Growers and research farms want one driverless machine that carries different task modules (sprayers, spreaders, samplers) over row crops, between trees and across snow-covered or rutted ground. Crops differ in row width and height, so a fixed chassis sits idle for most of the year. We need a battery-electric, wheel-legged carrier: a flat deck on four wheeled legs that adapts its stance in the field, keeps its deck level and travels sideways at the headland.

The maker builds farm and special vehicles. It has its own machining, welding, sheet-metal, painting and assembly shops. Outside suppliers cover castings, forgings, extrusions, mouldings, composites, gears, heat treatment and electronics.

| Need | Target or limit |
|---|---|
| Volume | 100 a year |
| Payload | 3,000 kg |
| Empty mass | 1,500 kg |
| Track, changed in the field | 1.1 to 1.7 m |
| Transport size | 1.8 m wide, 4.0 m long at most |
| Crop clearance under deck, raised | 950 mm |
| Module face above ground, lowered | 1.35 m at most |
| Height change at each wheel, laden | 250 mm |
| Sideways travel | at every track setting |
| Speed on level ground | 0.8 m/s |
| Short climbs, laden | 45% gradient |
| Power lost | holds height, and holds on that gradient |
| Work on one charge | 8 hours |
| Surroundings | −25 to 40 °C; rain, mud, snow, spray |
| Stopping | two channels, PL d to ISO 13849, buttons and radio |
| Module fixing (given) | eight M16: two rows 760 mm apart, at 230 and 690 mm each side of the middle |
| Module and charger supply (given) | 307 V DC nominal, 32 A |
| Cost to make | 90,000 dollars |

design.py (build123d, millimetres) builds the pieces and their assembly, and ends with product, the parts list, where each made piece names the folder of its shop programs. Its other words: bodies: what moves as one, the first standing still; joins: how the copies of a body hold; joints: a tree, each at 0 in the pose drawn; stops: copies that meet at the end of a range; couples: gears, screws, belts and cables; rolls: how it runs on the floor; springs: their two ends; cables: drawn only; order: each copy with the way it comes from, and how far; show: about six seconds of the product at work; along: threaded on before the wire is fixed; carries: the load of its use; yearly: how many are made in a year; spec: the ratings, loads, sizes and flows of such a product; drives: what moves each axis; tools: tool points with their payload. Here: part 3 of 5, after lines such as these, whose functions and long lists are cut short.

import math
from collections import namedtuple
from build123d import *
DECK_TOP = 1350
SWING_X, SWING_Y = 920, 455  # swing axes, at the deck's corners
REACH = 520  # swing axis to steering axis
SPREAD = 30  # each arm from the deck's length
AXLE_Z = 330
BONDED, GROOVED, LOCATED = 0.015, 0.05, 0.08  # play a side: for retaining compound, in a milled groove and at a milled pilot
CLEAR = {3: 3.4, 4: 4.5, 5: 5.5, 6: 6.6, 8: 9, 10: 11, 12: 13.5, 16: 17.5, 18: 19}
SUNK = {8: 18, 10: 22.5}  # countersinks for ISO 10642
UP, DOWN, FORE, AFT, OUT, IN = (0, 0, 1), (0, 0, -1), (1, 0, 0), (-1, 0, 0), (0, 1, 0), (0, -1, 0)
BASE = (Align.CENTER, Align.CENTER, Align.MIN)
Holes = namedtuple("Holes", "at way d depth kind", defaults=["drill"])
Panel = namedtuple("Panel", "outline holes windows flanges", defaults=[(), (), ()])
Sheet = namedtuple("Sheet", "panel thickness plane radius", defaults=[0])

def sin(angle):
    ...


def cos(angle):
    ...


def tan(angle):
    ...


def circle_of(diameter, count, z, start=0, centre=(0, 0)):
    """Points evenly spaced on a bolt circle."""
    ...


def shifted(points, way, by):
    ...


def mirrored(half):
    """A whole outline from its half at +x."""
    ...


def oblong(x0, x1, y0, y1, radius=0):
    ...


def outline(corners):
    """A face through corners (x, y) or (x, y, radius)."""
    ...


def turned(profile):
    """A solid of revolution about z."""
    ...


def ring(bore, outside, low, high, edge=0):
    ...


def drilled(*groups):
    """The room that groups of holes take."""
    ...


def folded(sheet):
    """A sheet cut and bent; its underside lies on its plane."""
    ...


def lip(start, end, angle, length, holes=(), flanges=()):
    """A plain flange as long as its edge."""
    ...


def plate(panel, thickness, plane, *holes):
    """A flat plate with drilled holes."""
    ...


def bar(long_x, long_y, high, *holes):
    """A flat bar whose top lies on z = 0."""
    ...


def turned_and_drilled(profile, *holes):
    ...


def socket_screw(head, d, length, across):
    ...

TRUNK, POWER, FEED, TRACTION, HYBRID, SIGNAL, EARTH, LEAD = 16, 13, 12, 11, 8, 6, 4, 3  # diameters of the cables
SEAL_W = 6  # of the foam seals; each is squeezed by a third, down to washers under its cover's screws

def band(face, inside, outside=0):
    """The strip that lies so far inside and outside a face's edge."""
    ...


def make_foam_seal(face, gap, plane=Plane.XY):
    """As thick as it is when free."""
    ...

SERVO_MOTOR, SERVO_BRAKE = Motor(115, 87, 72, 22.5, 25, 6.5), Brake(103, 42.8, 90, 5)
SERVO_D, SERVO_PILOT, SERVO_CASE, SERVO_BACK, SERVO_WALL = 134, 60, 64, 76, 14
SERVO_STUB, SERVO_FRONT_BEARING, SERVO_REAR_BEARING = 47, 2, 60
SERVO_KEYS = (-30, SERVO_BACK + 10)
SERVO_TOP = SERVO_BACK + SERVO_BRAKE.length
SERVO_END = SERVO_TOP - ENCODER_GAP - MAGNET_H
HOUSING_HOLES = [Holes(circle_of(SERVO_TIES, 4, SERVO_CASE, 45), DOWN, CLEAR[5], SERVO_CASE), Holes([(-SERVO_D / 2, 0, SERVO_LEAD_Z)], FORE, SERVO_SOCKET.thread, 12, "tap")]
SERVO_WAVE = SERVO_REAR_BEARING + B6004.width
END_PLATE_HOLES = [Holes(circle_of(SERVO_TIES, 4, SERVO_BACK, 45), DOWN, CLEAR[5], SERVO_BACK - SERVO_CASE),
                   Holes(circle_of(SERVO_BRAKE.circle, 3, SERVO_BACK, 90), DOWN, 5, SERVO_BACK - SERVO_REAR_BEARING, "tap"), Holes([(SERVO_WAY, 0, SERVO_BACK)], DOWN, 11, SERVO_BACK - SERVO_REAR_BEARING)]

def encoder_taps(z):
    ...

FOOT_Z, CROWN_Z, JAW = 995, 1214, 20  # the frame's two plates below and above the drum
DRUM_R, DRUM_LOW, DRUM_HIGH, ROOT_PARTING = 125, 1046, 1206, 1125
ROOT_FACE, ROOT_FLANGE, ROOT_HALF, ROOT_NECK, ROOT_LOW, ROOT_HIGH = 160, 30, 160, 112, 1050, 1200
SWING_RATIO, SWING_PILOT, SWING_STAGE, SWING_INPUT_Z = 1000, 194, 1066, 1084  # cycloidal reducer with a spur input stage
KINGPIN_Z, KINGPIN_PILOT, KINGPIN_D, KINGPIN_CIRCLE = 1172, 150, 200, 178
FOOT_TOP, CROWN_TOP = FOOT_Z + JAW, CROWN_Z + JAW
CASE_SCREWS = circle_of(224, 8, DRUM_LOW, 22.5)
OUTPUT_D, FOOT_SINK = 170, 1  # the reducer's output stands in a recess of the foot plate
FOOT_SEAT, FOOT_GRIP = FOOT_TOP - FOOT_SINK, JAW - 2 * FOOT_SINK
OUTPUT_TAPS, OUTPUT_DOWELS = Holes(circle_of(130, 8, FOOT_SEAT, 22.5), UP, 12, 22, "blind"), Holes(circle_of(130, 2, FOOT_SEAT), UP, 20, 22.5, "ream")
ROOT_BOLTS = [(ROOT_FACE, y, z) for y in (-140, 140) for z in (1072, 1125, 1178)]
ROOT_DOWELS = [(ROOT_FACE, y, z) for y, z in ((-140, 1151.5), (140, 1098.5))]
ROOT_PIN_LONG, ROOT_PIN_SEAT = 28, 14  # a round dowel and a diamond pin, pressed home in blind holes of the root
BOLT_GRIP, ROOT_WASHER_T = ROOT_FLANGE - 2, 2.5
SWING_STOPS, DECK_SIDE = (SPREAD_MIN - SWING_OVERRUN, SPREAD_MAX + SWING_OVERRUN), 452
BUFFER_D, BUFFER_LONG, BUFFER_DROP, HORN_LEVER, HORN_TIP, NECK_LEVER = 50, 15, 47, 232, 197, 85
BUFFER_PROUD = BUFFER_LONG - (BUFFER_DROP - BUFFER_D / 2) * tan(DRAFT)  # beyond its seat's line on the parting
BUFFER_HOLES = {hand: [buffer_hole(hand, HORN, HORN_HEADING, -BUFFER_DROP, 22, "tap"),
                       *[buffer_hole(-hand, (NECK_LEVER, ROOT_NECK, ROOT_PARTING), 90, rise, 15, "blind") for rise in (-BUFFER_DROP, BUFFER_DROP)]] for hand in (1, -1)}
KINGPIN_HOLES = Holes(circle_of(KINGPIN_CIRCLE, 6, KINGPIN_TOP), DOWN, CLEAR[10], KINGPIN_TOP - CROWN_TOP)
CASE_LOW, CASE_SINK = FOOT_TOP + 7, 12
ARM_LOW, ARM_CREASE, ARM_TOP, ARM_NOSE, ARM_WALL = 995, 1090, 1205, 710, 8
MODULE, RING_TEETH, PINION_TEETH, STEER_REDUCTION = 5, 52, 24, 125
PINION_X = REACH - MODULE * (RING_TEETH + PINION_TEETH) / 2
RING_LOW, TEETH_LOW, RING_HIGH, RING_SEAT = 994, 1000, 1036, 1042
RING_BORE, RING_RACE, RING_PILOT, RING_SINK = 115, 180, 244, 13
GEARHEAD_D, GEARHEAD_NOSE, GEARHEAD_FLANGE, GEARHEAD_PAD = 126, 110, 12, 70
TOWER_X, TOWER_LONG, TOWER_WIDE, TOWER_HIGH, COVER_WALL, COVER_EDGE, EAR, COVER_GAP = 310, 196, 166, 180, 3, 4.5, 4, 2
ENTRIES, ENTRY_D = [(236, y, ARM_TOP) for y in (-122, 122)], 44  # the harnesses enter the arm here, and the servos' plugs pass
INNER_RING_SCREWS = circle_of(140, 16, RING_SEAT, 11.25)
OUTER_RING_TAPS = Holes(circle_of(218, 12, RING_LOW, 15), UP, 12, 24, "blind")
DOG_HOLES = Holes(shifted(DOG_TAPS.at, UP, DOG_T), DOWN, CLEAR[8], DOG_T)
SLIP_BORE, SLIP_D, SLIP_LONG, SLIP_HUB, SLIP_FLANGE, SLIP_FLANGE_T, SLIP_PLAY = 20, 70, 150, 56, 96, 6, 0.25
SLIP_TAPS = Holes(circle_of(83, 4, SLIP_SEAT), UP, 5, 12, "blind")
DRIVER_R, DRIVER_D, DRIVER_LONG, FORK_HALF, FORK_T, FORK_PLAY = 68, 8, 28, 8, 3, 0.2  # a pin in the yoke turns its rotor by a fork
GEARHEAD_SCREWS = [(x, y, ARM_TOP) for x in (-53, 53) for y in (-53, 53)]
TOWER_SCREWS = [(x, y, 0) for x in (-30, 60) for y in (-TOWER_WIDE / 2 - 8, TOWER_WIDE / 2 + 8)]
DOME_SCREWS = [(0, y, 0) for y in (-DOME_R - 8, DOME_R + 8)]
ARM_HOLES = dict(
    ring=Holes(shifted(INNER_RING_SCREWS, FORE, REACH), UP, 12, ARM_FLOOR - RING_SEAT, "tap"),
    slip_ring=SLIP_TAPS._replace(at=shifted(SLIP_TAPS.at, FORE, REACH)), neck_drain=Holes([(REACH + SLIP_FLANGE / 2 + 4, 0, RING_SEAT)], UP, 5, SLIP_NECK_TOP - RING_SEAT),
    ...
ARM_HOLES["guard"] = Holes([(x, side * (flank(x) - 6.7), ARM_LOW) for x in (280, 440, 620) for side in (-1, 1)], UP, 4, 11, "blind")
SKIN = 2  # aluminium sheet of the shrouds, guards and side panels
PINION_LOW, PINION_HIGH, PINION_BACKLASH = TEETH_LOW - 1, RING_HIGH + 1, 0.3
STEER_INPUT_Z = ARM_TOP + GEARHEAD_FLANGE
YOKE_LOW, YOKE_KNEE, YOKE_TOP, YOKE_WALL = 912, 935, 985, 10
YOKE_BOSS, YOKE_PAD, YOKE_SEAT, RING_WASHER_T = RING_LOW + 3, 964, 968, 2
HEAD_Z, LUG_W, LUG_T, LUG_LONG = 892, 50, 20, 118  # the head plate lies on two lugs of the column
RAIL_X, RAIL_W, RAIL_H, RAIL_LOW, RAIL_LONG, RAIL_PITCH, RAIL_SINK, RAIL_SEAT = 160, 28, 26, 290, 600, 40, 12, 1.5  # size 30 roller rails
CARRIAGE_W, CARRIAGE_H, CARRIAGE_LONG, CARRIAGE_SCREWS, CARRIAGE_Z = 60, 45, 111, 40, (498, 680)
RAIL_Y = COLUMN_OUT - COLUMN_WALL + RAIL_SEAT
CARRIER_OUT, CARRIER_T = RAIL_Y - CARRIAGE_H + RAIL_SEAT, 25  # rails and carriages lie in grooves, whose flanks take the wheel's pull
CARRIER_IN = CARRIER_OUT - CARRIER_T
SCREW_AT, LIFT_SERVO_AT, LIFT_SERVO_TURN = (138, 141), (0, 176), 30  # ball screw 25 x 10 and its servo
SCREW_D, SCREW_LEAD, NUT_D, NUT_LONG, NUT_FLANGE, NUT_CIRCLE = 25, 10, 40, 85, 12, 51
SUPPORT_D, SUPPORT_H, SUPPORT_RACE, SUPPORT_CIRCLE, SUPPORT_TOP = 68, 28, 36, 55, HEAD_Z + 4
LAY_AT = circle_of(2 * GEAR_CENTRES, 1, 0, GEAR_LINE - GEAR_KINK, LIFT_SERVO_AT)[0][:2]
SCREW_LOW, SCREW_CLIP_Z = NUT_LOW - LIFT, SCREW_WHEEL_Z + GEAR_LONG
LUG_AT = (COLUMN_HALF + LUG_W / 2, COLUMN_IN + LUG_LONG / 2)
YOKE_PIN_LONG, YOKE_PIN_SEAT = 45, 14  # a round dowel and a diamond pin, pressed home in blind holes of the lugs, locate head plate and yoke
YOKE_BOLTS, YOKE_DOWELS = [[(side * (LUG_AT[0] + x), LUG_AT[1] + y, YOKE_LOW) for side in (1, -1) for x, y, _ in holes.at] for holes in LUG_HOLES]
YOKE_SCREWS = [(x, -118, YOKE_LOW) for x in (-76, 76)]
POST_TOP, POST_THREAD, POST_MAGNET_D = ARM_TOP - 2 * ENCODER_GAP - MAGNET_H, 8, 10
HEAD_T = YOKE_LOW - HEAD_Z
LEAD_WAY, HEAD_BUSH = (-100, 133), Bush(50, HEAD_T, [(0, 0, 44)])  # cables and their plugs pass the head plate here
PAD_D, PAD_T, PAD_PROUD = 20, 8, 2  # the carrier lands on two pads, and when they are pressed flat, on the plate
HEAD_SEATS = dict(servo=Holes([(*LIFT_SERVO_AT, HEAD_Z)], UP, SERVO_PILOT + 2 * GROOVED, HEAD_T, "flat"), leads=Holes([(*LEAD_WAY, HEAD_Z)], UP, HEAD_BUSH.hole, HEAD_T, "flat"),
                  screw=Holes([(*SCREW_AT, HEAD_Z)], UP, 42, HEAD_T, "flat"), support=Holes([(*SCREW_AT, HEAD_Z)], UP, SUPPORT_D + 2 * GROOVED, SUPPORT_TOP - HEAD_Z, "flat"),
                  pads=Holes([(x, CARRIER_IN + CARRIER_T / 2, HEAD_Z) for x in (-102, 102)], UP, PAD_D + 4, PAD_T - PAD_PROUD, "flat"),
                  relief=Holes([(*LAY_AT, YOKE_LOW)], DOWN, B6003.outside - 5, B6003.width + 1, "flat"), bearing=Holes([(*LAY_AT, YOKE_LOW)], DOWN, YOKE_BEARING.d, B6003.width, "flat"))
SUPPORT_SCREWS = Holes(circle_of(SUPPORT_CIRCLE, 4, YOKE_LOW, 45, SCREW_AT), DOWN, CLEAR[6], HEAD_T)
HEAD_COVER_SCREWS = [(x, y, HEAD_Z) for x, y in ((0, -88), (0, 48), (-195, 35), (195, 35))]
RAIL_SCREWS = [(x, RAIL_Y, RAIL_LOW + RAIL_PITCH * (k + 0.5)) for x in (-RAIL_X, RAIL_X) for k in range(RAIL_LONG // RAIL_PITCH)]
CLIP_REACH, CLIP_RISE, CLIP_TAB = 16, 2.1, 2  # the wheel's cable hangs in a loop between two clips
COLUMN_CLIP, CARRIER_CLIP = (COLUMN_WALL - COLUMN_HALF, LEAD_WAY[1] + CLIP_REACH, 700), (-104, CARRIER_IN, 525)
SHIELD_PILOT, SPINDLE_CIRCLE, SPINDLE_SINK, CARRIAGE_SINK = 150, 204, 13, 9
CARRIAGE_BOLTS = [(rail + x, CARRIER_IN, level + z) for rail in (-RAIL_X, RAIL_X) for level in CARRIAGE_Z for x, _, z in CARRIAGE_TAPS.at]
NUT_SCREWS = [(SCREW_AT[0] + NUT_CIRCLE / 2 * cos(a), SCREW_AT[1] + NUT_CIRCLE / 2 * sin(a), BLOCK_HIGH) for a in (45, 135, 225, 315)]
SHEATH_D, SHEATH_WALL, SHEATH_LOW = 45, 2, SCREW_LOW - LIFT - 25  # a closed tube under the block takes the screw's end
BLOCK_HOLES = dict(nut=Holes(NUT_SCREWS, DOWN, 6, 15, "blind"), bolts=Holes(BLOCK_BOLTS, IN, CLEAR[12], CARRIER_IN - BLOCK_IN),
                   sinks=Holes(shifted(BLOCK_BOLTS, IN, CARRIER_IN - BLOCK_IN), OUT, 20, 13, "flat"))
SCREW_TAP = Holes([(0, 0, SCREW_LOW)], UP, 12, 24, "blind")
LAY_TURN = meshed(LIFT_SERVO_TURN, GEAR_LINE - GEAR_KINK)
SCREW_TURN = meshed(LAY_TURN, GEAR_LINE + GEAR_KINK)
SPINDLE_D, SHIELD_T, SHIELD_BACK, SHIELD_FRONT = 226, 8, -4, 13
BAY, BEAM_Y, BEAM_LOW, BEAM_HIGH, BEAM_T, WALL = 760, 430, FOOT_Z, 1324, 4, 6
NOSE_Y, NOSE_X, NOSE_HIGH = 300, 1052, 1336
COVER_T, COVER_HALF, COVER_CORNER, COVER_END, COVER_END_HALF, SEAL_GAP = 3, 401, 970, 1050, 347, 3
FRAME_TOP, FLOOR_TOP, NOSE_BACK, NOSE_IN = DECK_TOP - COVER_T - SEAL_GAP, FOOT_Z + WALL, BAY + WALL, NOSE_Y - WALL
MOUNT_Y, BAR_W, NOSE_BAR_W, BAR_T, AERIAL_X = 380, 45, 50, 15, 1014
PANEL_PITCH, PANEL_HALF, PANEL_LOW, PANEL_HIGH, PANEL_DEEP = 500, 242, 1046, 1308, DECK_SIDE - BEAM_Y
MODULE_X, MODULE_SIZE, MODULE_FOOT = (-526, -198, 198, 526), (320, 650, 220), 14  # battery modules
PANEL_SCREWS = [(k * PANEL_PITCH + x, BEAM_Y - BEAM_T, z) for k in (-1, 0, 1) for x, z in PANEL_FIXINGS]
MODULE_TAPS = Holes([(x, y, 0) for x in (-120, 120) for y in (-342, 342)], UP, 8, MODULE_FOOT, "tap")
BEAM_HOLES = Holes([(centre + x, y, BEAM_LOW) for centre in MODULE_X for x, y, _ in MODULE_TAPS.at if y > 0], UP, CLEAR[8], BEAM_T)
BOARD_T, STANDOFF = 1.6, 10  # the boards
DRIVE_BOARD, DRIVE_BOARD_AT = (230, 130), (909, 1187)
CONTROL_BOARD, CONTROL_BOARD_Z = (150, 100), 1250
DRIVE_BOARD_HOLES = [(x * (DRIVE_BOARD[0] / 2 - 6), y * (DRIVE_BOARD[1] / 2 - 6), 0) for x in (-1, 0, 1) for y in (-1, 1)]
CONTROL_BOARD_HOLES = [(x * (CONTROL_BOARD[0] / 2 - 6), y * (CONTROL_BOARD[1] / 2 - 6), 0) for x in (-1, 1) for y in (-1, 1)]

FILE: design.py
PLUG_TOP = BOARD_T + 12  # where a lead leaves a board's keyed plug
DRIVE_PLUGS = {"swing": (-70, 44), "steer": (0, 44), "lift": (70, 44), "supply": (0, -44), "bus 1": (-40, -50), "bus 2": (40, -50)}
CONTROL_PLUGS = {"supply": (-60, 5), "rear lamp": (-60, 20), "rear right": (-60, 35), "power box": (60, 5), "rear stop": (60, 20), "rear left": (60, 35), "safety": (0, 35),
                 "front right": (-50, -38), "computer": (-25, -38), "front stop": (0, -38), "front lamp": (25, -38), "front left": (50, -38)}
INVERTER, COMPUTER, POWER_BOX, CONVERTER, UNIT_FOOT = (240, 130, 85), (240, 200, 85), (240, 200, 165), (330, 125, 80), 8  # bought units
UNIT_X, INVERTER_Y, CONVERTER_Z = (NOSE_BACK + NOSE_X) / 2, 180, 1250
SMALL_UNIT, SMALL_UNIT_Y = (140, 90, 45), 135  # safety controller and brake chopper, to each side of the control board
WINDOW_Y, WINDOW_Z = 232, 1274  # cables pass the bulkheads here


def unit_feet(size):
    return [(x * (size[0] / 2 - 9), y * (size[1] / 2 - 15), 0) for x in (-1, 1) for y in (-1, 1)]


UPPER_WINDOWS, LOWER_WINDOW = [oblong(y - 44, y + 44, WINDOW_Z - 42, WINDOW_Z + 42, 20) for y in (-WINDOW_Y, WINDOW_Y)], oblong(-230, 230, 1045, 1160, 40)
BULKHEAD = Panel(mirrored([(BEAM_Y, FOOT_Z), (BEAM_Y, BEAM_HIGH), (MOUNT_Y + BAR_W / 2, FRAME_TOP)]), (), [*UPPER_WINDOWS, LOWER_WINDOW])
BULKHEAD_PLANE = Plane.YZ.offset(BAY)
BULKHEAD_HOLES = [Holes([(NOSE_BACK, x, CONVERTER_Z + y) for x, y, _ in unit_feet(CONVERTER)], AFT, 6, WALL, "tap"),
                  Holes([(NOSE_BACK, side * SMALL_UNIT_Y + y, CONTROL_BOARD_Z + x) for side in (-1, 1) for x, y, _ in unit_feet(SMALL_UNIT)], AFT, 6, WALL, "tap"),
                  Holes([(NOSE_BACK, x, CONTROL_BOARD_Z + y) for x, y, _ in CONTROL_BOARD_HOLES], AFT, 4, WALL, "tap")]


def make_bulkhead():
    return plate(BULKHEAD, WALL, BULKHEAD_PLANE, *BULKHEAD_HOLES)


def make_edge_trim(window):
    """A rubber channel round a bulkhead's window"""
    with BuildPart() as trim:
        extrude(BULKHEAD_PLANE.offset(-1.5) * band(outline(window), 1.5, 6), WALL + 3)
        extrude(BULKHEAD_PLANE.offset(0.2) * band(offset(outline(window), 7), 7), WALL - 0.4, mode=Mode.SUBTRACT)
    return trim.part


DECK_SOCKETS, DECK_SOCKET_D, DECK_SOCKET_IN, DECK_SOCKET_OUT = [(x, NOSE_Y, 1290) for x in (850, 990)], 50, 18, 54
NOSE_WEB = Panel(oblong(NOSE_BACK, NOSE_X, FOOT_Z, FRAME_TOP), [(x, z, DECK_SOCKET_D + 0.5) for x, _, z in DECK_SOCKETS])
NOSE_WEB_PLANE = Plane.XZ.offset(-NOSE_Y)
NOSE_WEB_HOLES = Holes([(DRIVE_BOARD_AT[0] + x, NOSE_Y, DRIVE_BOARD_AT[1] + y) for x, y, _ in DRIVE_BOARD_HOLES], IN, 4, WALL, "tap")


def make_nose_web():
    return plate(NOSE_WEB, WALL, NOSE_WEB_PLANE, NOSE_WEB_HOLES)


def make_deck_socket():
    """A jam-nut socket with its plug mated."""
    r = DECK_SOCKET_D / 2
    return turned([(0, -DECK_SOCKET_IN), (r, -DECK_SOCKET_IN, 1), (r, 0), (r + 5, 0), (r + 5, 5), (r, 5), (r, 10), (r + 4, 10), (r + 4, 32, 1), (r - 2, 32), (r - 4, 44), (13, 48), (12, DECK_SOCKET_OUT), (0, DECK_SOCKET_OUT)])


END_FACE = NOSE_X + WALL
END_SCREWS = [(END_FACE, y, z) for y in (-276, -92, 92, 276) for z in (1072, 1311)]
END_WINDOW = oblong(-238, 238, 1088, 1295, 25)
END_FRAME = Panel(oblong(-NOSE_Y, NOSE_Y, FOOT_Z, NOSE_HIGH), (), [END_WINDOW])
END_FRAME_PLANE = Plane.YZ.offset(NOSE_X)
END_FRAME_HOLES = Holes(END_SCREWS, AFT, 6, WALL, "tap")


def make_end_frame():
    return plate(END_FRAME, WALL, END_FRAME_PLANE, END_FRAME_HOLES)


WINDOW_STRAP = Panel(oblong(END_WINDOW[1][0] + 8, NOSE_IN, FLOOR_TOP, FRAME_TOP - BAR_T), [(y, z, CLEAR[6]) for _, y, z in END_SCREWS if y > END_WINDOW[1][0]])
WINDOW_STRAP_PLANE = Plane.YZ.offset(NOSE_X - WALL)


def make_window_strap():
    """Backs the end frame's strip beside its window; the ledge left at the window takes the weld"""
    return plate(WINDOW_STRAP, WALL, WINDOW_STRAP_PLANE)


NOSE_FLOOR = Panel(oblong(NOSE_BACK, NOSE_X, -NOSE_IN, NOSE_IN))
EARTH_STUD = (NOSE_X - 11, 0, FLOOR_TOP)  # on a spot kept free of paint
NOSE_FLOOR_HOLES = Holes([EARTH_STUD] + [(UNIT_X + x, centre + y, FLOOR_TOP) for centre, size in ((-INVERTER_Y, INVERTER), (0, COMPUTER), (INVERTER_Y, INVERTER)) for x, y, _ in unit_feet(size)], DOWN, 6, WALL, "tap")


def make_nose_floor():
    return plate(NOSE_FLOOR, WALL, Plane.XY.offset(FOOT_Z), NOSE_FLOOR_HOLES)


TAG_T, TAG_LONG, TAG_RISE = 1, 24, 3.5


def make_earth_tag():
    with BuildPart() as tag:
        add(ring(6.4, 12, 0, TAG_T))
        extrude(outline(oblong(-2.5, 2.5, 5, 14)), TAG_T)
        add(Plane.XZ.location * Pos(0, TAG_RISE) * ring(0, 6.4, -TAG_LONG, -11))
    return tag.part


BOND_REACH = 35


def make_bonding_tag():
    """It lies under a panel nut, on a spot kept free of paint; its tail runs along x"""
    with BuildPart() as tag:
        add(ring(BARREL_D + 0.5, 32, 0, TAG_T))
        extrude(outline(oblong(14, BOND_REACH + 5, -5, 5)), TAG_T)
    return tag.part


def jaw(radius, *holes):
    """A plate that stands out from the frame's corner, round the swing axis; a hole lightens its inner corner"""
    back, inner = NOSE_BACK - SWING_X, NOSE_Y - SWING_Y
    return Panel([(back, inner), (NOSE_X - SWING_X, inner), (radius, radius, radius - 2), (-85, radius, 100), (back, BEAM_Y - SWING_Y)], [(back + 52, inner + 52, 60), *holes])


LASHING_EYE = (-122, -45)  # two of them tow the laden machine, and four lift it empty
FOOT_BORE = 84
FOOT = jaw(NOSE_X - SWING_X, (0, 0, FOOT_BORE))
FOOT_HOLES = [Holes(shifted(OUTPUT_TAPS.at, DOWN, FOOT_SEAT), UP, CLEAR[12], JAW), OUTPUT_DOWELS._replace(at=shifted(OUTPUT_DOWELS.at, DOWN, FOOT_SEAT), depth=JAW), Holes([(*LASHING_EYE, 0)], UP, 16, JAW, "tap")]
FOOT_DRAINS = Holes([(x, y, 0) for x, y in ((-140, -140), (0, -140), (100, -140))], UP, 7, JAW)
FOOT_SEATS = [Holes([(0, 0, z)], way, OUTPUT_D + 2 * LOCATED, FOOT_SINK, "flat") for z, way in ((JAW, DOWN), (0, UP))]  # for the reducer, and for its screws' washers
CROWN = jaw(114)
CROWN_BORE = Holes([(0, 0, JAW)], DOWN, KINGPIN_PILOT, JAW, "flat")
CROWN_HOLES = Holes(circle_of(KINGPIN_CIRCLE, 6, JAW), DOWN, 10, JAW, "tap")


def make_foot_plate():
    with BuildPart() as foot:
        add(plate(FOOT, JAW, Plane.XY, FOOT_DRAINS, *FOOT_HOLES))
        add(drilled(*FOOT_SEATS), mode=Mode.SUBTRACT)
    return foot.part


def make_crown_plate():
    return plate(CROWN, JAW, Plane.XY, CROWN_BORE, CROWN_HOLES)


# At each corner a post ties foot plate to crown plate and takes the inner buffers, and a pad fills the side panel where the outer one lands.
# Knees back the pad and the crown plate inside the side beam, and tie the nose web's top to the rail
POST_TUBE, POST_WALL, STOP_PAD = (50, 30, CROWN_Z - FOOT_TOP), 4, (76, BUFFER_D, PANEL_DEEP - SKIN)
STOP_PAD_AT = (SWING_X - HORN_LEVER + 10, DECK_SIDE - SKIN, ROOT_PARTING - BUFFER_DROP)
KNEE, KNEE_PLANE = Panel([(0, 0), (190, 0), (190, 14), (14, 100), (0, 100)]), Plane.XY.offset(-WALL / 2)


def make_stop_post():
    with BuildPart() as post:
        with BuildSketch():
            RectangleRounded(*POST_TUBE[:2], 2 * POST_WALL)
            offset(amount=-POST_WALL, mode=Mode.SUBTRACT)
        extrude(amount=POST_TUBE[2])
    return post.part


def make_stop_pad():
    return bar(*STOP_PAD)


def make_knee():
    return plate(KNEE, WALL, KNEE_PLANE)


# The task module is bolted down by eight M16 into these rails
MOUNT_HIGH = FRAME_TOP - BEAM_HIGH
MOUNT_HOLES = Holes([(x, 0, 0) for x in (-690, -230, 230, 690)], DOWN, 16, MOUNT_HIGH, "tap")
CROSS_HALF = MOUNT_Y - BAR_W / 2
CROSS_W, CROSS_T, BRACE_W, BRACE_T, BRACE_X, BRACE_Y, BRACE_PITCH = 70, 10, 25, 10, BAY / 2, 312, 28
CROSS_BARS, CROSS_TOP, BRACE_HALF = [k * (BAY - CROSS_W / 2) for k in (-1, 0, 1)], FRAME_TOP - BRACE_T, BRACE_X - CROSS_W / 4


def brace_ends(half, *offsets):
    return [(x, side * (BRACE_Y + y), 0) for x in (-half, half) for side in (-1, 1) for y in offsets]


BRACE_HOLES = [Holes(brace_ends(BRACE_HALF, -BRACE_PITCH, BRACE_PITCH), DOWN, CLEAR[10], BRACE_T), Holes(brace_ends(BRACE_HALF, 0), DOWN, 12, BRACE_T, "ream"), Holes([(0, 0, 0)], DOWN, 6, BRACE_T, "tap")]
CROSS_HOLES = [Holes(brace_ends(CROSS_W / 4, -BRACE_PITCH, BRACE_PITCH), DOWN, 10, CROSS_T, "tap"), Holes(brace_ends(CROSS_W / 4, 0), DOWN, 12, CROSS_T, "ream"), Holes([(0, 0, 0)], DOWN, 6, CROSS_T, "tap")]
NOSE_BAR_X = NOSE_X - NOSE_BAR_W / 2
NOSE_BAR_HOLES = Holes([(AERIAL_X - NOSE_BAR_X, y, 0) for y in (-250, 210)], DOWN, 6, BAR_T, "tap")


def make_module_rail():
    return bar(2 * BAY, BAR_W, MOUNT_HIGH, MOUNT_HOLES)


def make_cross_bar():
    return bar(CROSS_W, 2 * CROSS_HALF, CROSS_T, *CROSS_HOLES)


def brace_panel():
    """Two diagonals, with a pad at each end."""
    slope, pad = math.degrees(math.atan2(BRACE_Y, BRACE_HALF)), CROSS_W / 4 - 1
    rise, run = BRACE_W / 2 / cos(slope), BRACE_W / 2 / sin(slope)
    near, far, low, high = BRACE_HALF - pad, BRACE_HALF + pad, BRACE_Y - BRACE_PITCH - 15, BRACE_Y + BRACE_PITCH + 15
    leg = [(run + low / tan(slope), low, 10), (far, low, 3), (far, high, 3), (near, high, 3), (near, rise + near * tan(slope), 10)]
    half = [*[(x, -y, r) for x, y, r in reversed(leg)], (run, 0, 10), *leg, (0, rise, 10)]
    return Panel(half + [(-x, -y, r) for x, y, r in half])


def make_brace():
    with BuildPart() as brace:
        add(plate(brace_panel(), BRACE_T, Plane.XY.offset(-BRACE_T), *BRACE_HOLES[1:]))
        with Locations(*BRACE_HOLES[0].at):
            CounterSinkHole(CLEAR[10] / 2, SUNK[10] / 2, BRACE_T, 90)
    return brace.part


def make_nose_bar():
    return bar(NOSE_BAR_W, 2 * NOSE_IN, BAR_T, NOSE_BAR_HOLES)


BELLY_T, BELLY_END = 4, [(BAY + 50, NOSE_IN, 10), (BAY + 15, NOSE_IN + 35, 10), (BAY + 15, 418, 10)]
BELLY_HOLES = BEAM_HOLES.at + [at for at in NOSE_FLOOR_HOLES.at if at[0] < BELLY_END[0][0]]  # for the modules' screws, and clear of the tips of the units' screws
BELLY = Panel(mirrored([(x, -y, r) for x, y, r in reversed(BELLY_END)] + BELLY_END), [(side * x, side * y, CLEAR[8]) for x, y, _ in BELLY_HOLES for side in (-1, 1)])
BELLY_PLANE = Plane.XY.offset(BEAM_LOW - BELLY_T)


def make_belly_plate():
    return plate(BELLY, BELLY_T, BELLY_PLANE)


MOUNT_PLUGS = [(x, y, DECK_TOP) for x, _, _ in MOUNT_HOLES.at for y in (-MOUNT_Y, MOUNT_Y)]
AERIAL_FEET = [(0, 0, DECK_TOP), (BRACE_X, 0, DECK_TOP), *[(AERIAL_X, y, DECK_TOP) for _, y, _ in NOSE_BAR_HOLES.at]]

COVER_SCREWS = [(-AERIAL_X, -y, DECK_TOP) for _, y, _ in NOSE_BAR_HOLES.at] + [(-BRACE_X, 0, DECK_TOP)]
VENT, GROMMET, BARREL_D, GROMMET_D, BARREL_SEAL = (-890, -196, DECK_TOP), (915, -130, DECK_TOP), 22, 40, 1.6  # the barrels' rubber washers are 2 thick when free
AERIAL_LEADS = [27 * k - 60 for k in range(10)]  # the heading of each lead's way through the grommet
COVER_EDGES = mirrored([(COVER_CORNER, -COVER_HALF), (COVER_END, -COVER_END_HALF), (COVER_END, COVER_END_HALF), (COVER_CORNER, COVER_HALF)])
TOP_COVER = Sheet(Panel(COVER_EDGES, [*[(x, y, CLEAR[16]) for x, y, _ in MOUNT_PLUGS], *[(x, y, CLEAR[6]) for x, y, _ in AERIAL_FEET + COVER_SCREWS], (*VENT[:2], BARREL_D + 0.5), (*GROMMET[:2], GROMMET_D)], (),
                        [lip(COVER_EDGES[k], COVER_EDGES[(k + 1) % 8], angle, long) for k, angle, long in ((1, -45, 22), (5, -45, 22), (3, -33, 60), (7, -33, 60))]), COVER_T, Plane.XY.offset(DECK_TOP - COVER_T), 4)


def make_top_cover():
    return folded(TOP_COVER)


def make_lid_seal():
    """One loop under the top cover, along rails, bulkheads, nose webs and nose bars"""
    side = [(NOSE_X - 5, NOSE_Y), (NOSE_BACK, NOSE_Y), (NOSE_BACK, CROSS_HALF + SEAL_W)]
    return make_foam_seal(outline(mirrored([(x, -y) for x, y in side[::-1]] + side)), SEAL_GAP, Plane.XY.offset(FRAME_TOP))


def make_end_seal():
    """Round an end frame's window, inside the panel's screws"""
    return make_foam_seal(offset(outline(END_WINDOW), SEAL_W).face(), SEAL_GAP, Plane.YZ.offset(END_FACE))


def side_panel_sheet():
    x, low, high, relief = PANEL_HALF - 2 * SKIN, PANEL_LOW + 2 * SKIN, PANEL_HIGH - 2 * SKIN, 3
    edges = mirrored([(x - relief, low), (x, low + relief), (x, high - relief), (x - relief, high)])
    flanges = [lip(edges[k], edges[(k + 1) % 8], 90, PANEL_DEEP - 2 * SKIN) for k in (1, 5, 3, 7)]
    return Sheet(Panel(edges, (), (), flanges), SKIN, Plane.XZ.offset(-BEAM_Y - PANEL_DEEP), SKIN)


SIDE_PANEL = side_panel_sheet()


def make_side_panel():
    return folded(SIDE_PANEL)


BUSH_TAP = Holes([(0, 0, 0)], DOWN, 5, 12, "blind")


def make_weld_bush():
    """It stands on the back of a side panel, with its mouth on z = 0"""
    return turned_and_drilled([(0, SKIN - PANEL_DEEP), (5, SKIN - PANEL_DEEP), (5, 0, 0.3), (0, 0)], BUSH_TAP)


CAMERA, STOP, LAMP, CHARGE = (-175, 1215), (60, 1210), (185, 1172), (-60, 1140)  # y and z on an end panel
END_PANEL = Panel(oblong(2 - NOSE_Y, NOSE_Y - 2, 1058, NOSE_HIGH - 10, 8), [*[(y, z, CLEAR[6]) for _, y, z in END_SCREWS], *[(*at, BARREL_D + 0.5) for at in (CAMERA, STOP, LAMP, CHARGE)]])
END_PANEL_PLANE, FASCIA_X = Plane.YZ.offset(END_FACE + SEAL_GAP), END_FACE + SEAL_GAP + COVER_T


def make_end_panel():
    return plate(END_PANEL, COVER_T, END_PANEL_PLANE)


SPACER_H, AERIAL_T, AERIAL_HALF, WHIP_PITCH = 14, 10, 15, 92
AERIAL_LOW = DECK_TOP + SPACER_H
AERIAL_TOP = AERIAL_LOW + AERIAL_T
WHIPS = [(AERIAL_X, WHIP_PITCH * k, AERIAL_TOP) for k in (-1.5, -0.5, 0.5, 1.5)]
STUBS = [(AERIAL_X, y, AERIAL_TOP) for y in (-295, -210, 250)]
MAST, DISHES = (248, 0, AERIAL_TOP), [(x, 0, AERIAL_TOP) for x in (-24, 614)]
AERIAL_FRAME = Panel([(-42, -AERIAL_HALF, 8), (AERIAL_X - AERIAL_HALF, -AERIAL_HALF, 10), (AERIAL_X - AERIAL_HALF, -315, 8), (AERIAL_X + AERIAL_HALF, -315, 8),
                      (AERIAL_X + AERIAL_HALF, 280, 8), (AERIAL_X - AERIAL_HALF, 280, 8), (AERIAL_X - AERIAL_HALF, AERIAL_HALF, 10), (-42, AERIAL_HALF, 8)])
AERIAL_HOLES = [Holes([*WHIPS, *STUBS, MAST, *DISHES], DOWN, 8, AERIAL_T, "tap"), Holes(shifted(AERIAL_FEET, UP, SPACER_H + AERIAL_T), DOWN, CLEAR[6], AERIAL_T)]


def make_aerial_frame():
    return plate(AERIAL_FRAME, AERIAL_T, Plane.XY.offset(AERIAL_LOW), *AERIAL_HOLES)


def on_stud(*profile):
    return turned([(0, -AERIAL_T), (4, -AERIAL_T, 0.8), (4, 0), *profile])


def make_whip():
    return on_stud((10, 0), (10, 95), (4.5, 110), (4, 545), (6, 548), (6, 564, 2), (0, 564))


def make_stub_aerial():
    return on_stud((9, 0), (9, 20), (12, 22), (12, 88, 4), (0, 88))


def make_mast():
    return on_stud((13, 0), (13, 40), (11, 44), (9, 296), (6, 298), (6, 304), (15, 306), (15, 403, 4), (0, 403))


def make_dish():
    return on_stud((11, 0), (11, 14), (8, 16), (8, 52), (22, 54), (64, 68), (66, 76), (52, 87), (25, 94), (0, 95))


def on_barrel(face, high, taper=0):
    """A panel unit: its head on z = 0, its M22 barrel through the panel."""
    with BuildPart() as unit:
        extrude(face, high, taper=taper)
        add(turned([(0, -18), (BARREL_D / 2, -18, 1), (BARREL_D / 2, 0), (0, 0)]))
    return unit.part


def make_camera():
    with BuildPart() as camera:
        add(on_barrel(outline(oblong(-62, 62, -17, 17, 14)), 28))
        with Locations((-42, 0, 28), (42, 0, 28)):
            Cylinder(10, 4, mode=Mode.SUBTRACT)
    return camera.part


def make_lamp():
    return on_barrel(outline(oblong(-15, 15, -42, 42, 12)), 14, 12)


def make_charge_socket():
    with BuildPart() as socket:
        add(on_barrel(outline(oblong(-38, 38, -38, 38, 10)), 6))
        add(ring(0, 64, 6, 22, 2))
    return socket.part


def make_stop_button():
    return turned([(0, -45), (9, -45), (9, -18), (BARREL_D / 2, -18, 1), (BARREL_D / 2, 0), (15, 0), (15, 10), (9, 10), (9, 18), (20, 20), (20, 28, 4), (0, 31)])


def make_vent():
    return turned([(0, -18), (BARREL_D / 2, -18, 1), (BARREL_D / 2, 0), (24, 0), (24, 12, 4), (0, 14)])


def make_panel_nut(thread=BARREL_D, across=27):
    with BuildPart() as nut:
        with BuildSketch():
            RegularPolygon(across / 2, 6, major_radius=False)
            Circle(thread / 2, mode=Mode.SUBTRACT)
        extrude(amount=6)
    return nut.part


def make_grommet():
    """It grips each aerial's lead in a hole of its own."""
    r, ways = GROMMET_D / 2, [circle_of(24, 1, 3, heading)[0] for heading in AERIAL_LEADS]
    return turned_and_drilled([(0, -COVER_T - 3), (r + 2, -COVER_T - 3), (r + 2, -COVER_T), (r + 1.2, -COVER_T), (r + 1.2, 0), (r + 4, 0), (r + 4, 3, 1), (0, 3)], Holes(ways, DOWN, LEAD, COVER_T + 6))


def make_mount_plug():
    return socket_screw([(8, 0), (14, 0), (14, 3, 1), (0, 3)], 16, 25, 8)


def make_lashing_eye():
    with BuildPart() as eye:
        add(turned([(0, -JAW), (8, -JAW, 1), (8, 0), (17.5, 0), (17.5, 8), (11, 15), (0, 15)]))
        with Locations(Location((0, 0, 35), (90, 0, 0))):
            Torus(23.5, 6)
    return eye.part


REFLECTOR, SIDE_REFLECTORS, END_REFLECTORS = (228, 32, 5), (177, 1028), (162, 1032)


def make_reflector():
    return plate(Panel(oblong(-REFLECTOR[0] / 2, REFLECTOR[0] / 2, -REFLECTOR[1] / 2, REFLECTOR[1] / 2, 4)), REFLECTOR[2], Plane.XY)


MODULE_TOP, POLE_LANE = BEAM_LOW + BEAM_T + MODULE_SIZE[2], 110
LID_TAPS = Holes([(x, y, MODULE_SIZE[2]) for x in (-145, 145) for y in (POLE_LANE + CLIP_REACH, WINDOW_Y)], DOWN, 5, 10, "blind")
FUSE_EAR, FUSE_HIGH, FUSE_FOOT = MODULE_X[2] + LID_TAPS.at[0][0], 45, 3


def make_pack_fuse():
    """It bridges the two middle modules; with its plug pulled, the string is open."""
    with BuildPart() as fuse:
        add(plate(Panel(oblong(-FUSE_EAR - 9, FUSE_EAR + 9, -20, 20, 6), [(x, 0, CLEAR[5]) for x in (-FUSE_EAR, FUSE_EAR)]), FUSE_FOOT, Plane.XY))
        extrude(outline(oblong(-42, 42, -19, 19, 4)), FUSE_HIGH)
    return fuse.part


def make_battery_module():
    long, wide, high = MODULE_SIZE
    with BuildPart() as module:
        extrude(outline(oblong(-long / 2, long / 2, -wide / 2, wide / 2, 12)), high)
        Box(long - 30, wide + 54, MODULE_FOOT, align=BASE)
        with Locations((0, 0, high)):
            with GridLocations(0, 70, 1, 6):
                Box(long - 60, 30, 6, mode=Mode.SUBTRACT)
            with GridLocations(200, 2 * WINDOW_Y, 2, 2):
                Cylinder(16, 14, align=BASE)  # terminals and signal sockets
        add(drilled(MODULE_TAPS, LID_TAPS), mode=Mode.SUBTRACT)
    return module.part


def make_unit(size):
    """A sealed case on a cold plate."""
    long, wide, high = size
    with BuildPart() as unit:
        Box(long, wide, UNIT_FOOT, align=BASE)
        extrude(outline(oblong(20 - long / 2, long / 2 - 20, -wide / 2, wide / 2, 8)), high)
        add(drilled(Holes(unit_feet(size), UP, CLEAR[6], UNIT_FOOT)), mode=Mode.SUBTRACT)
    return unit.part


def board(size, holes):
    return plate(Panel(oblong(-size[0] / 2, size[0] / 2, -size[1] / 2, size[1] / 2), [(x, y, 4.3) for x, y, _ in holes]), BOARD_T, Plane.XY)


def make_drive_board():
    return board(DRIVE_BOARD, DRIVE_BOARD_HOLES)


def make_control_board():
    return board(CONTROL_BOARD, CONTROL_BOARD_HOLES)


STANDOFF_TAP = Holes([(0, 0, 0)], DOWN, 4, 7, "tap")


def make_standoff():
    """Its top lies on z = 0."""
    with BuildPart() as standoff:
        with BuildSketch():
            RegularPolygon(3.5, 6, major_radius=False)
        extrude(amount=-STANDOFF)
        add(ring(0, 4, -STANDOFF - WALL, -STANDOFF))
        add(drilled(STANDOFF_TAP), mode=Mode.SUBTRACT)
    return standoff.part


# ---------------------------------------------------------------- where every copy stands
CORNERS = {"front left": (1, 1), "front right": (1, -1), "rear left": (-1, 1), "rear right": (-1, -1)}
FLIP, HALF_TURN = Rot(180, 0, 0), Rot(0, 0, 180)
ENDS = SIDES = [Location(), HALF_TURN]
HEADINGS = [math.degrees(math.atan2(sy * sin(SPREAD), sx * cos(SPREAD))) for sx, sy in CORNERS.values()]
FACINGS = [90 - 90 * sy for _, sy in CORNERS.values()]  # each upright stands outside its wheel
SWINGS = [Pos(sx * SWING_X, sy * SWING_Y) for sx, sy in CORNERS.values()]
ARMS = [swing * Rot(0, 0, heading) for swing, heading in zip(SWINGS, HEADINGS)]
HEADS = [arm * Pos(REACH, 0) for arm in ARMS]
LEGS = [Pos(head.position) * Rot(0, 0, facing) for head, facing in zip(HEADS, FACINGS)]
GEARHEADS = [arm * Pos(PINION_X, 0) for arm in ARMS]
PINIONS = [at * Rot(0, 0, 180 / PINION_TEETH) for at in GEARHEADS]
SERVOS = [place for arm, gearhead, leg in zip(ARMS, GEARHEADS, LEGS) for place in
          (arm * Pos(0, 0, SWING_INPUT_Z) * HALF_TURN, gearhead * Pos(0, 0, STEER_INPUT_Z), leg * Pos(*LIFT_SERVO_AT, HEAD_Z) * Rot(0, 0, LIFT_SERVO_TURN) * FLIP)]
SERVO_PLUGS = [at * Plane(HOUSING_HOLES[1].at[0], x_dir=DOWN if s % 3 else IN, z_dir=AFT).location for s, at in enumerate(SERVOS)]
NUTS = [leg * Pos(*SCREW_AT) for leg in LEGS]
SCREWS = [nut * Rot(0, 0, SCREW_TURN) for nut in NUTS]
WHEELS = [leg * Pos(0, CARRIER_IN, AXLE_Z) * Rot(90, 0, 0) for leg in LEGS]
WHEEL_BRAKES = [wheel * Pos(0, 0, SHIELD_BACK) * FLIP for wheel in WHEELS]
BOXES = [leg * Plane((0, CARRIER_OUT, AXLE_Z), x_dir=AFT, z_dir=OUT).location for leg in LEGS]
LIFT_PINIONS = [leg * Pos(*LIFT_SERVO_AT) * Rot(0, 0, LIFT_SERVO_TURN) for leg in LEGS]
LAYS = [leg * Pos(*LAY_AT) * Rot(0, 0, LAY_TURN) for leg in LEGS]
CLIPS = [leg * Plane(at, x_dir=along, z_dir=normal).location for leg in LEGS for at, along, normal in ((COLUMN_CLIP, OUT, FORE), (CARRIER_CLIP, FORE, IN))]
TOWERS = [arm * Pos(TOWER_X, 0, ARM_TOP) for arm in ARMS]
DOMES = [head * Pos(0, 0, ARM_TOP) for head in HEADS]
NOSES = [ENDS[sx < 0] for sx, _ in CORNERS.values()]  # the end of the deck at each corner, and the side of it
HANDS = [sx * sy for sx, sy in CORNERS.values()]
JAWS = [nose * Pos(SWING_X, hand * SWING_Y) * (Location() if hand > 0 else Pos(0, 0, JAW) * FLIP) for nose, hand in zip(NOSES, HANDS)]
QUARTERS = [nose * (Location() if hand > 0 else FLIP) for nose, hand in zip(NOSES, HANDS)]
WEB_SOCKETS = [nose * Plane((x, hand * y, z), x_dir=FORE, z_dir=(0, hand, 0)).location for nose, hand in zip(NOSES, HANDS) for x, y, z in DECK_SOCKETS]
DRIVE_BOARDS = [nose * Plane((DRIVE_BOARD_AT[0], hand * (NOSE_IN - STANDOFF), DRIVE_BOARD_AT[1]), x_dir=(hand, 0, 0), z_dir=(0, -hand, 0)).location for nose, hand in zip(NOSES, HANDS)]
CONTROL_BOARDS = [Plane.YZ.offset(NOSE_BACK + STANDOFF).location * Pos(0, CONTROL_BOARD_Z)]
SMALL_UNITS = [Plane((NOSE_BACK, side * SMALL_UNIT_Y, CONTROL_BOARD_Z), x_dir=UP, z_dir=FORE).location for side in (-1, 1)]
CONVERTERS = [HALF_TURN * Plane.YZ.offset(NOSE_BACK).location * Pos(0, CONVERTER_Z)]
INVERTERS = [nose * Pos(UNIT_X, hand * INVERTER_Y, FLOOR_TOP) for nose, hand in zip(NOSES, HANDS)]
MIDDLES = [end * Pos(UNIT_X, 0, FLOOR_TOP) for end in ENDS]
MODULES = [Pos(x, 0, BEAM_LOW + BEAM_T) for x in MODULE_X]
FASCIAS = [end * Plane.YZ.offset(FASCIA_X).location for end in ENDS]
BONDS = [fascia * Pos(*CHARGE, -COVER_T) * FLIP for fascia in FASCIAS] + [Pos(*VENT[:2], DECK_TOP - COVER_T) * Rot(0, 0, 90) * FLIP]
BRACES = [Pos(x, 0, FRAME_TOP) for x in (-BRACE_X, BRACE_X)]
PACK_FUSES = [Pos(0, WINDOW_Y, MODULE_TOP)]
POLE_CLIPS = [MODULES[m] * Pos(*LID_TAPS.at[n]) * Rot(0, 0, 90) for m, n in ((1, 0), (1, 2), (2, 2))]
HERE = [Location()]


def each(places, *offsets):
    return [place * offset for place in places for offset in offsets]


def up(places, *heights):
    return each(places, *[Pos(0, 0, z) for z in heights])


def driven(places, points, way=DOWN, back=0):
    """Screws that point along way, with their heads so far back from the points."""
    return each(places, *[Plane(point, z_dir=-Vector(way)).location for point in shifted(points, way, -back)])


def pinned(places, pair, way, seat):
    """The first of a pair of pins, which stands along way from so far behind its point, with its x toward the second."""
    first, second = shifted(pair, way, -seat)
    return each(places, Plane(first, x_dir=Vector(second) - Vector(first), z_dir=way).location)


AT = {
    "Side beam": SIDES, "Bulkhead": ENDS, "End frame": ENDS, "Window strap": each(ENDS, Location(), Pos(2 * NOSE_X - WALL, 0) * HALF_TURN), "Nose floor": ENDS, "Belly plate": HERE, "Top cover": HERE, "Lid seal": HERE, "End seal": ENDS, "End panel": ENDS, "Aerial frame": HERE,
    "Nose web": [nose * Pos(0, 0 if hand > 0 else WALL - 2 * NOSE_Y) for nose, hand in zip(NOSES, HANDS)],
    "Foot plate": [Pos(0, 0, FOOT_Z) * jaw for jaw in JAWS], "Crown plate": [Pos(0, 0, CROWN_Z) * jaw for jaw in JAWS],
    "Module rail": each(SIDES, Pos(0, MOUNT_Y, FRAME_TOP)), "Cross bar": [Pos(x, 0, CROSS_TOP) for x in CROSS_BARS], "Nose bar": each(ENDS, Pos(NOSE_BAR_X, 0, FRAME_TOP)),
    "Brace": BRACES, "Brace screw": driven(BRACES, BRACE_HOLES[0].at), "Brace dowel": driven(BRACES, BRACE_HOLES[1].at, UP),
    "Knee": [Pos(0, 0, z) * quarter * at for quarter in QUARTERS for z, at in
             (*[(z, Pos(BAY, BEAM_Y - BEAM_T) * HALF_TURN) for z in (STOP_PAD_AT[2], CROWN_Z + JAW / 2)], (FRAME_TOP - WALL / 2, Pos(NOSE_BACK, NOSE_Y)))],
    "Stop pad": [Pos(0, 0, STOP_PAD_AT[2]) * quarter * Pos(*STOP_PAD_AT[:2]) * Rot(-90, 0, 0) for quarter in QUARTERS],
    "Stop post": [arm * Rot(0, 0, hand * (SWING_STOPS[0] - SPREAD)) * Pos(NECK_LEVER, -hand * (ROOT_NECK + BUFFER_PROUD + POST_TUBE[1] / 2), FOOT_TOP) for arm, hand in zip(ARMS, HANDS)],
    "Side panel": each(SIDES, *[Pos(k * PANEL_PITCH, 0) for k in (-1, 0, 1)]), "Panel screw": driven(SIDES, PANEL_SCREWS, OUT), "Weld bush": driven(SIDES, PANEL_SCREWS, OUT, -BEAM_T),
    "Cover screw": driven(HERE, COVER_SCREWS), "Mount plug": driven(HERE, MOUNT_PLUGS), "End screw": driven(ENDS, END_SCREWS, AFT, SEAL_GAP + COVER_T),
    "Cover washer": driven(HERE, COVER_SCREWS + AERIAL_FEET[1:], DOWN, FRAME_TOP - DECK_TOP), "Cover spacer": [Pos(0, 0, CROSS_TOP)],
    "Mount washer": driven(HERE, MOUNT_PLUGS, DOWN, FRAME_TOP - DECK_TOP), "End washer": driven(ENDS, END_SCREWS, AFT),
    "Upper edge trim": each(ENDS, Location(), Pos(0, 2 * WINDOW_Y)), "Lower edge trim": ENDS, "Earth tag": driven(ENDS, [EARTH_STUD]), "Earth screw": driven(ENDS, [EARTH_STUD], DOWN, TAG_T),
    "Reflector": each(SIDES, *[Plane((x * SIDE_REFLECTORS[0], BEAM_Y, SIDE_REFLECTORS[1]), x_dir=FORE, z_dir=OUT).location for x in (-1, 1)])
    + each(ENDS, *[Plane.YZ.offset(END_FACE).location * Pos(y * END_REFLECTORS[0], END_REFLECTORS[1]) for y in (-1, 1)]),
    "Lashing eye": [nose * Pos(SWING_X + LASHING_EYE[0], hand * (SWING_Y + LASHING_EYE[1]), FOOT_Z) * FLIP for nose, hand in zip(NOSES, HANDS)],
    **{name: each(FASCIAS, Pos(*at, BARREL_SEAL)) for name, at in (("Camera", CAMERA), ("Stop button", STOP), ("Lamp", LAMP), ("Power socket", CHARGE))},
    "Panel seal": each(FASCIAS, *[Pos(*at) for at in (CAMERA, STOP, LAMP, CHARGE)]), "Vent": up([Pos(*VENT)], BARREL_SEAL), "Vent seal": [Pos(*VENT)],
    "Panel nut": each(FASCIAS, *[Pos(*at, -COVER_T - TAG_T * (at is CHARGE)) * FLIP for at in (CAMERA, STOP, LAMP, CHARGE)]), "Bonding tag": BONDS, "Vent nut": up(BONDS[2:], TAG_T), "Grommet": [Pos(*GROMMET)],
    "Spacer": driven(HERE, AERIAL_FEET), "Aerial screw": driven(HERE, AERIAL_FEET, DOWN, SPACER_H + AERIAL_T),
    "Whip": driven(HERE, WHIPS), "Stub aerial": driven(HERE, STUBS), "Mast": driven(HERE, [MAST]), "Satellite aerial": driven(HERE, DISHES),
    "Battery module": MODULES, "Module screw": driven(MODULES, MODULE_TAPS.at, UP, BEAM_T + BELLY_T),
    "Pack fuse": PACK_FUSES, "Pack fuse screw": driven(PACK_FUSES, circle_of(2 * FUSE_EAR, 2, FUSE_FOOT)), "Pole clip": POLE_CLIPS, "Pole clip screw": up(POLE_CLIPS, CLIP_TAB),
    "Safety controller": SMALL_UNITS[:1], "Brake chopper": SMALL_UNITS[1:], "Small unit screw": driven(SMALL_UNITS, unit_feet(SMALL_UNIT), DOWN, UNIT_FOOT),
    "Inverter": INVERTERS, "Computer": MIDDLES[:1], "Power box": MIDDLES[1:], "Converter": CONVERTERS,
    "Unit screw": driven(INVERTERS, unit_feet(INVERTER), DOWN, UNIT_FOOT) + driven(MIDDLES, unit_feet(COMPUTER), DOWN, UNIT_FOOT), "Converter screw": driven(CONVERTERS, unit_feet(CONVERTER), DOWN, UNIT_FOOT),
    "Drive board": DRIVE_BOARDS, "Drive standoff": driven(DRIVE_BOARDS, DRIVE_BOARD_HOLES), "Drive board screw": driven(DRIVE_BOARDS, DRIVE_BOARD_HOLES, DOWN, BOARD_T),
    "Control board": CONTROL_BOARDS, "Control standoff": driven(CONTROL_BOARDS, CONTROL_BOARD_HOLES), "Control board screw": driven(CONTROL_BOARDS, CONTROL_BOARD_HOLES, DOWN, BOARD_T),
    "Deck socket": WEB_SOCKETS[0::2], "Traction socket": WEB_SOCKETS[1::2], "Socket nut": each(WEB_SOCKETS, Pos(0, 0, -WALL) * FLIP),

    "Servo housing": SERVOS, "Servo stator": SERVOS, "Servo rotor": SERVOS, "Servo shaft": SERVOS, "Servo end plate": SERVOS,
    "Servo inner ring": up(SERVOS, SERVO_FRONT_BEARING, SERVO_REAR_BEARING), "Servo outer ring": up(SERVOS, SERVO_FRONT_BEARING, SERVO_REAR_BEARING), "Servo key": up(SERVOS, *SERVO_KEYS),
    "Servo brake": up(SERVOS, SERVO_BACK), "Servo brake disc": up(SERVOS, SERVO_BACK), "Servo brake screw": driven(SERVOS, circle_of(SERVO_BRAKE.circle, 3, SERVO_TOP, 90)),
    "Servo magnet": up(SERVOS, SERVO_END), "Servo encoder": up(SERVOS, SERVO_TOP), "Servo encoder screw": driven(SERVOS, encoder_taps(SERVO_TOP).at, DOWN, 3),
    "Tie screw": driven(SERVOS, END_PLATE_HOLES[0].at), "Servo wave washer": up(SERVOS, SERVO_WAVE), "Servo socket": SERVO_PLUGS, "Servo plug": SERVO_PLUGS, "Servo cap": SERVOS[2::3], "Cap clamp": SERVOS[2::3],

    "Arm root": ARMS, "Swing reducer case": ARMS, "Swing reducer output": SWINGS, "Swing reducer input": SERVOS[0::3], "Case screw": driven(ARMS, CASE_SCREWS, UP, DRUM_LOW - CASE_LOW - CASE_SINK),
    "Output washer": driven(SWINGS, OUTPUT_TAPS.at, UP, FOOT_GRIP), "Output screw": driven(SWINGS, OUTPUT_TAPS.at, UP, FOOT_GRIP + 3),  # the washers lap over the dowels
    "Swing dowel": driven(SWINGS, OUTPUT_DOWELS.at, DOWN, -FOOT_GRIP), "Kingpin": SWINGS, "Kingpin screw": driven(SWINGS, KINGPIN_HOLES.at),
    "Kingpin inner ring": up(SWINGS, KINGPIN_Z), "Kingpin outer ring": up(SWINGS, KINGPIN_Z), "Swing seal": ARMS,
    "Arm": ARMS, "Root washer": driven(ARMS, ROOT_BOLTS, FORE, BOLT_GRIP), "Root bolt": driven(ARMS, ROOT_BOLTS, FORE, BOLT_GRIP + ROOT_WASHER_T),
    "Root dowel": pinned(ARMS, ROOT_DOWELS, FORE, ROOT_PIN_SEAT), "Root diamond pin": pinned(ARMS, ROOT_DOWELS[::-1], FORE, ROOT_PIN_SEAT),
    "Trunk bush": [arm * Pos(*ENTRIES[hand > 0]) for arm, hand in zip(ARMS, HANDS)], "Traction bush": [arm * Pos(*ENTRIES[hand < 0]) for arm, hand in zip(ARMS, HANDS)],
    "Swing buffer": [driven([arm], hole.at, hole.way)[0] for arm, hand in zip(ARMS, HANDS) for hole in BUFFER_HOLES[hand]],
    "Tower gasket": TOWERS, "Tower washer": driven(TOWERS, TOWER_SCREWS), "Tower cap": up(TOWERS, COVER_GAP), "Tower screw": driven(TOWERS, TOWER_SCREWS, DOWN, COVER_GAP + EAR),
    "Dome gasket": DOMES, "Dome washer": driven(DOMES, DOME_SCREWS), "Encoder dome": up(DOMES, COVER_GAP), "Dome screw": driven(DOMES, DOME_SCREWS, DOWN, COVER_GAP + EAR), "Post bush": DOMES,
    "Steering encoder": DOMES, "Steering encoder screw": driven(DOMES, encoder_taps(0).at, DOWN, 3), "Steering magnet": up(LEGS, POST_TOP), "Encoder post": LEGS,
    "Gearhead case": GEARHEADS, "Gearhead input": SERVOS[1::3], "Gearhead output": PINIONS, "Gearhead screw": driven(GEARHEADS, GEARHEAD_SCREWS, DOWN, GEARHEAD_FLANGE),
    "Pinion": PINIONS, "Pinion washer": up(PINIONS, PINION_LOW - 3), "Pinion bolt": driven(PINIONS, [(0, 0, PINION_LOW)], UP, 3),
    "Gear guard": ARMS, "Gear guard screw": driven(ARMS, ARM_HOLES["guard"].at, UP, SKIN), "Head cover": LEGS, "Head cover screw": driven(LEGS, HEAD_COVER_SCREWS, UP, SKIN),
    "Slewing inner ring": HEADS, "Slewing gear ring": HEADS, "Inner ring screw": driven(HEADS, INNER_RING_SCREWS, UP, RING_SEAT - TEETH_LOW - 2 - RING_SINK),
    "Gear ring washer": driven(LEGS, OUTER_RING_TAPS.at, UP, RING_LOW - YOKE_SEAT), "Gear ring screw": driven(LEGS, OUTER_RING_TAPS.at, UP, RING_LOW - YOKE_SEAT + RING_WASHER_T),
    "Steering dog": HEADS, "Dog screw": driven(HEADS, DOG_HOLES.at),
    "Slip ring case": HEADS, "Slip ring rotor": LEGS, "Slip ring screw": driven(HEADS, SLIP_TAPS.at, UP, SLIP_FLANGE_T), "Slip ring pin": each(LEGS, Pos(0, -DRIVER_R, YOKE_PAD + DRIVER_LONG / 2)),

    "Yoke": LEGS, "Head plate": LEGS, "Column": LEGS, "Head lug": each(LEGS, Pos(*LUG_AT, HEAD_Z), Pos(-LUG_AT[0], LUG_AT[1], HEAD_Z) * HALF_TURN),
    "Yoke bolt": driven(LEGS, YOKE_BOLTS, UP, HEAD_T + LUG_T), "Yoke screw": driven(LEGS, YOKE_SCREWS, UP, HEAD_T),
    "Yoke pin": pinned(LEGS, YOKE_DOWELS, UP, HEAD_T + YOKE_PIN_SEAT), "Yoke diamond pin": pinned(LEGS, YOKE_DOWELS[::-1], UP, HEAD_T + YOKE_PIN_SEAT),
    "Head bush": driven(LEGS, [(*LEAD_WAY, YOKE_LOW)]), "Cable clip": CLIPS, "Clip screw": up(CLIPS, CLIP_TAB),

    "Rail": each(LEGS, Pos(-RAIL_X, RAIL_Y), Pos(RAIL_X, RAIL_Y)), "Rail screw": driven(LEGS, RAIL_SCREWS, OUT, RAIL_H - RAIL_SINK),
    "Carriage": each(LEGS, *[Pos(x, RAIL_Y, z) for x in (-RAIL_X, RAIL_X) for z in CARRIAGE_Z]), "Carriage screw": driven(LEGS, CARRIAGE_BOLTS, OUT, -CARRIAGE_SINK),
    "Carrier": LEGS, "Nut block": LEGS, "Block screw": driven(LEGS, BLOCK_HOLES["sinks"].at, OUT, -BLOCK_HOLES["sinks"].depth),
    "Ball screw": SCREWS, "Ball nut": NUTS, "Nut screw": driven(LEGS, NUT_SCREWS, DOWN, NUT_FLANGE), "Stop washer": up(SCREWS, SCREW_LOW - 3), "Stop bolt": driven(SCREWS, SCREW_TAP.at, UP, 3),
    "Screw cover": NUTS, "Screw sheath": NUTS, "Sheath plug": up(NUTS, SHEATH_LOW), "Lift buffer": driven(LEGS, HEAD_SEATS["pads"].at, DOWN, -PAD_PROUD),
    "Support inner ring": NUTS, "Support outer ring": NUTS, "Support screw": driven(LEGS, SUPPORT_SCREWS.at), "Screw lock nut": up(SCREWS, SUPPORT_TOP),
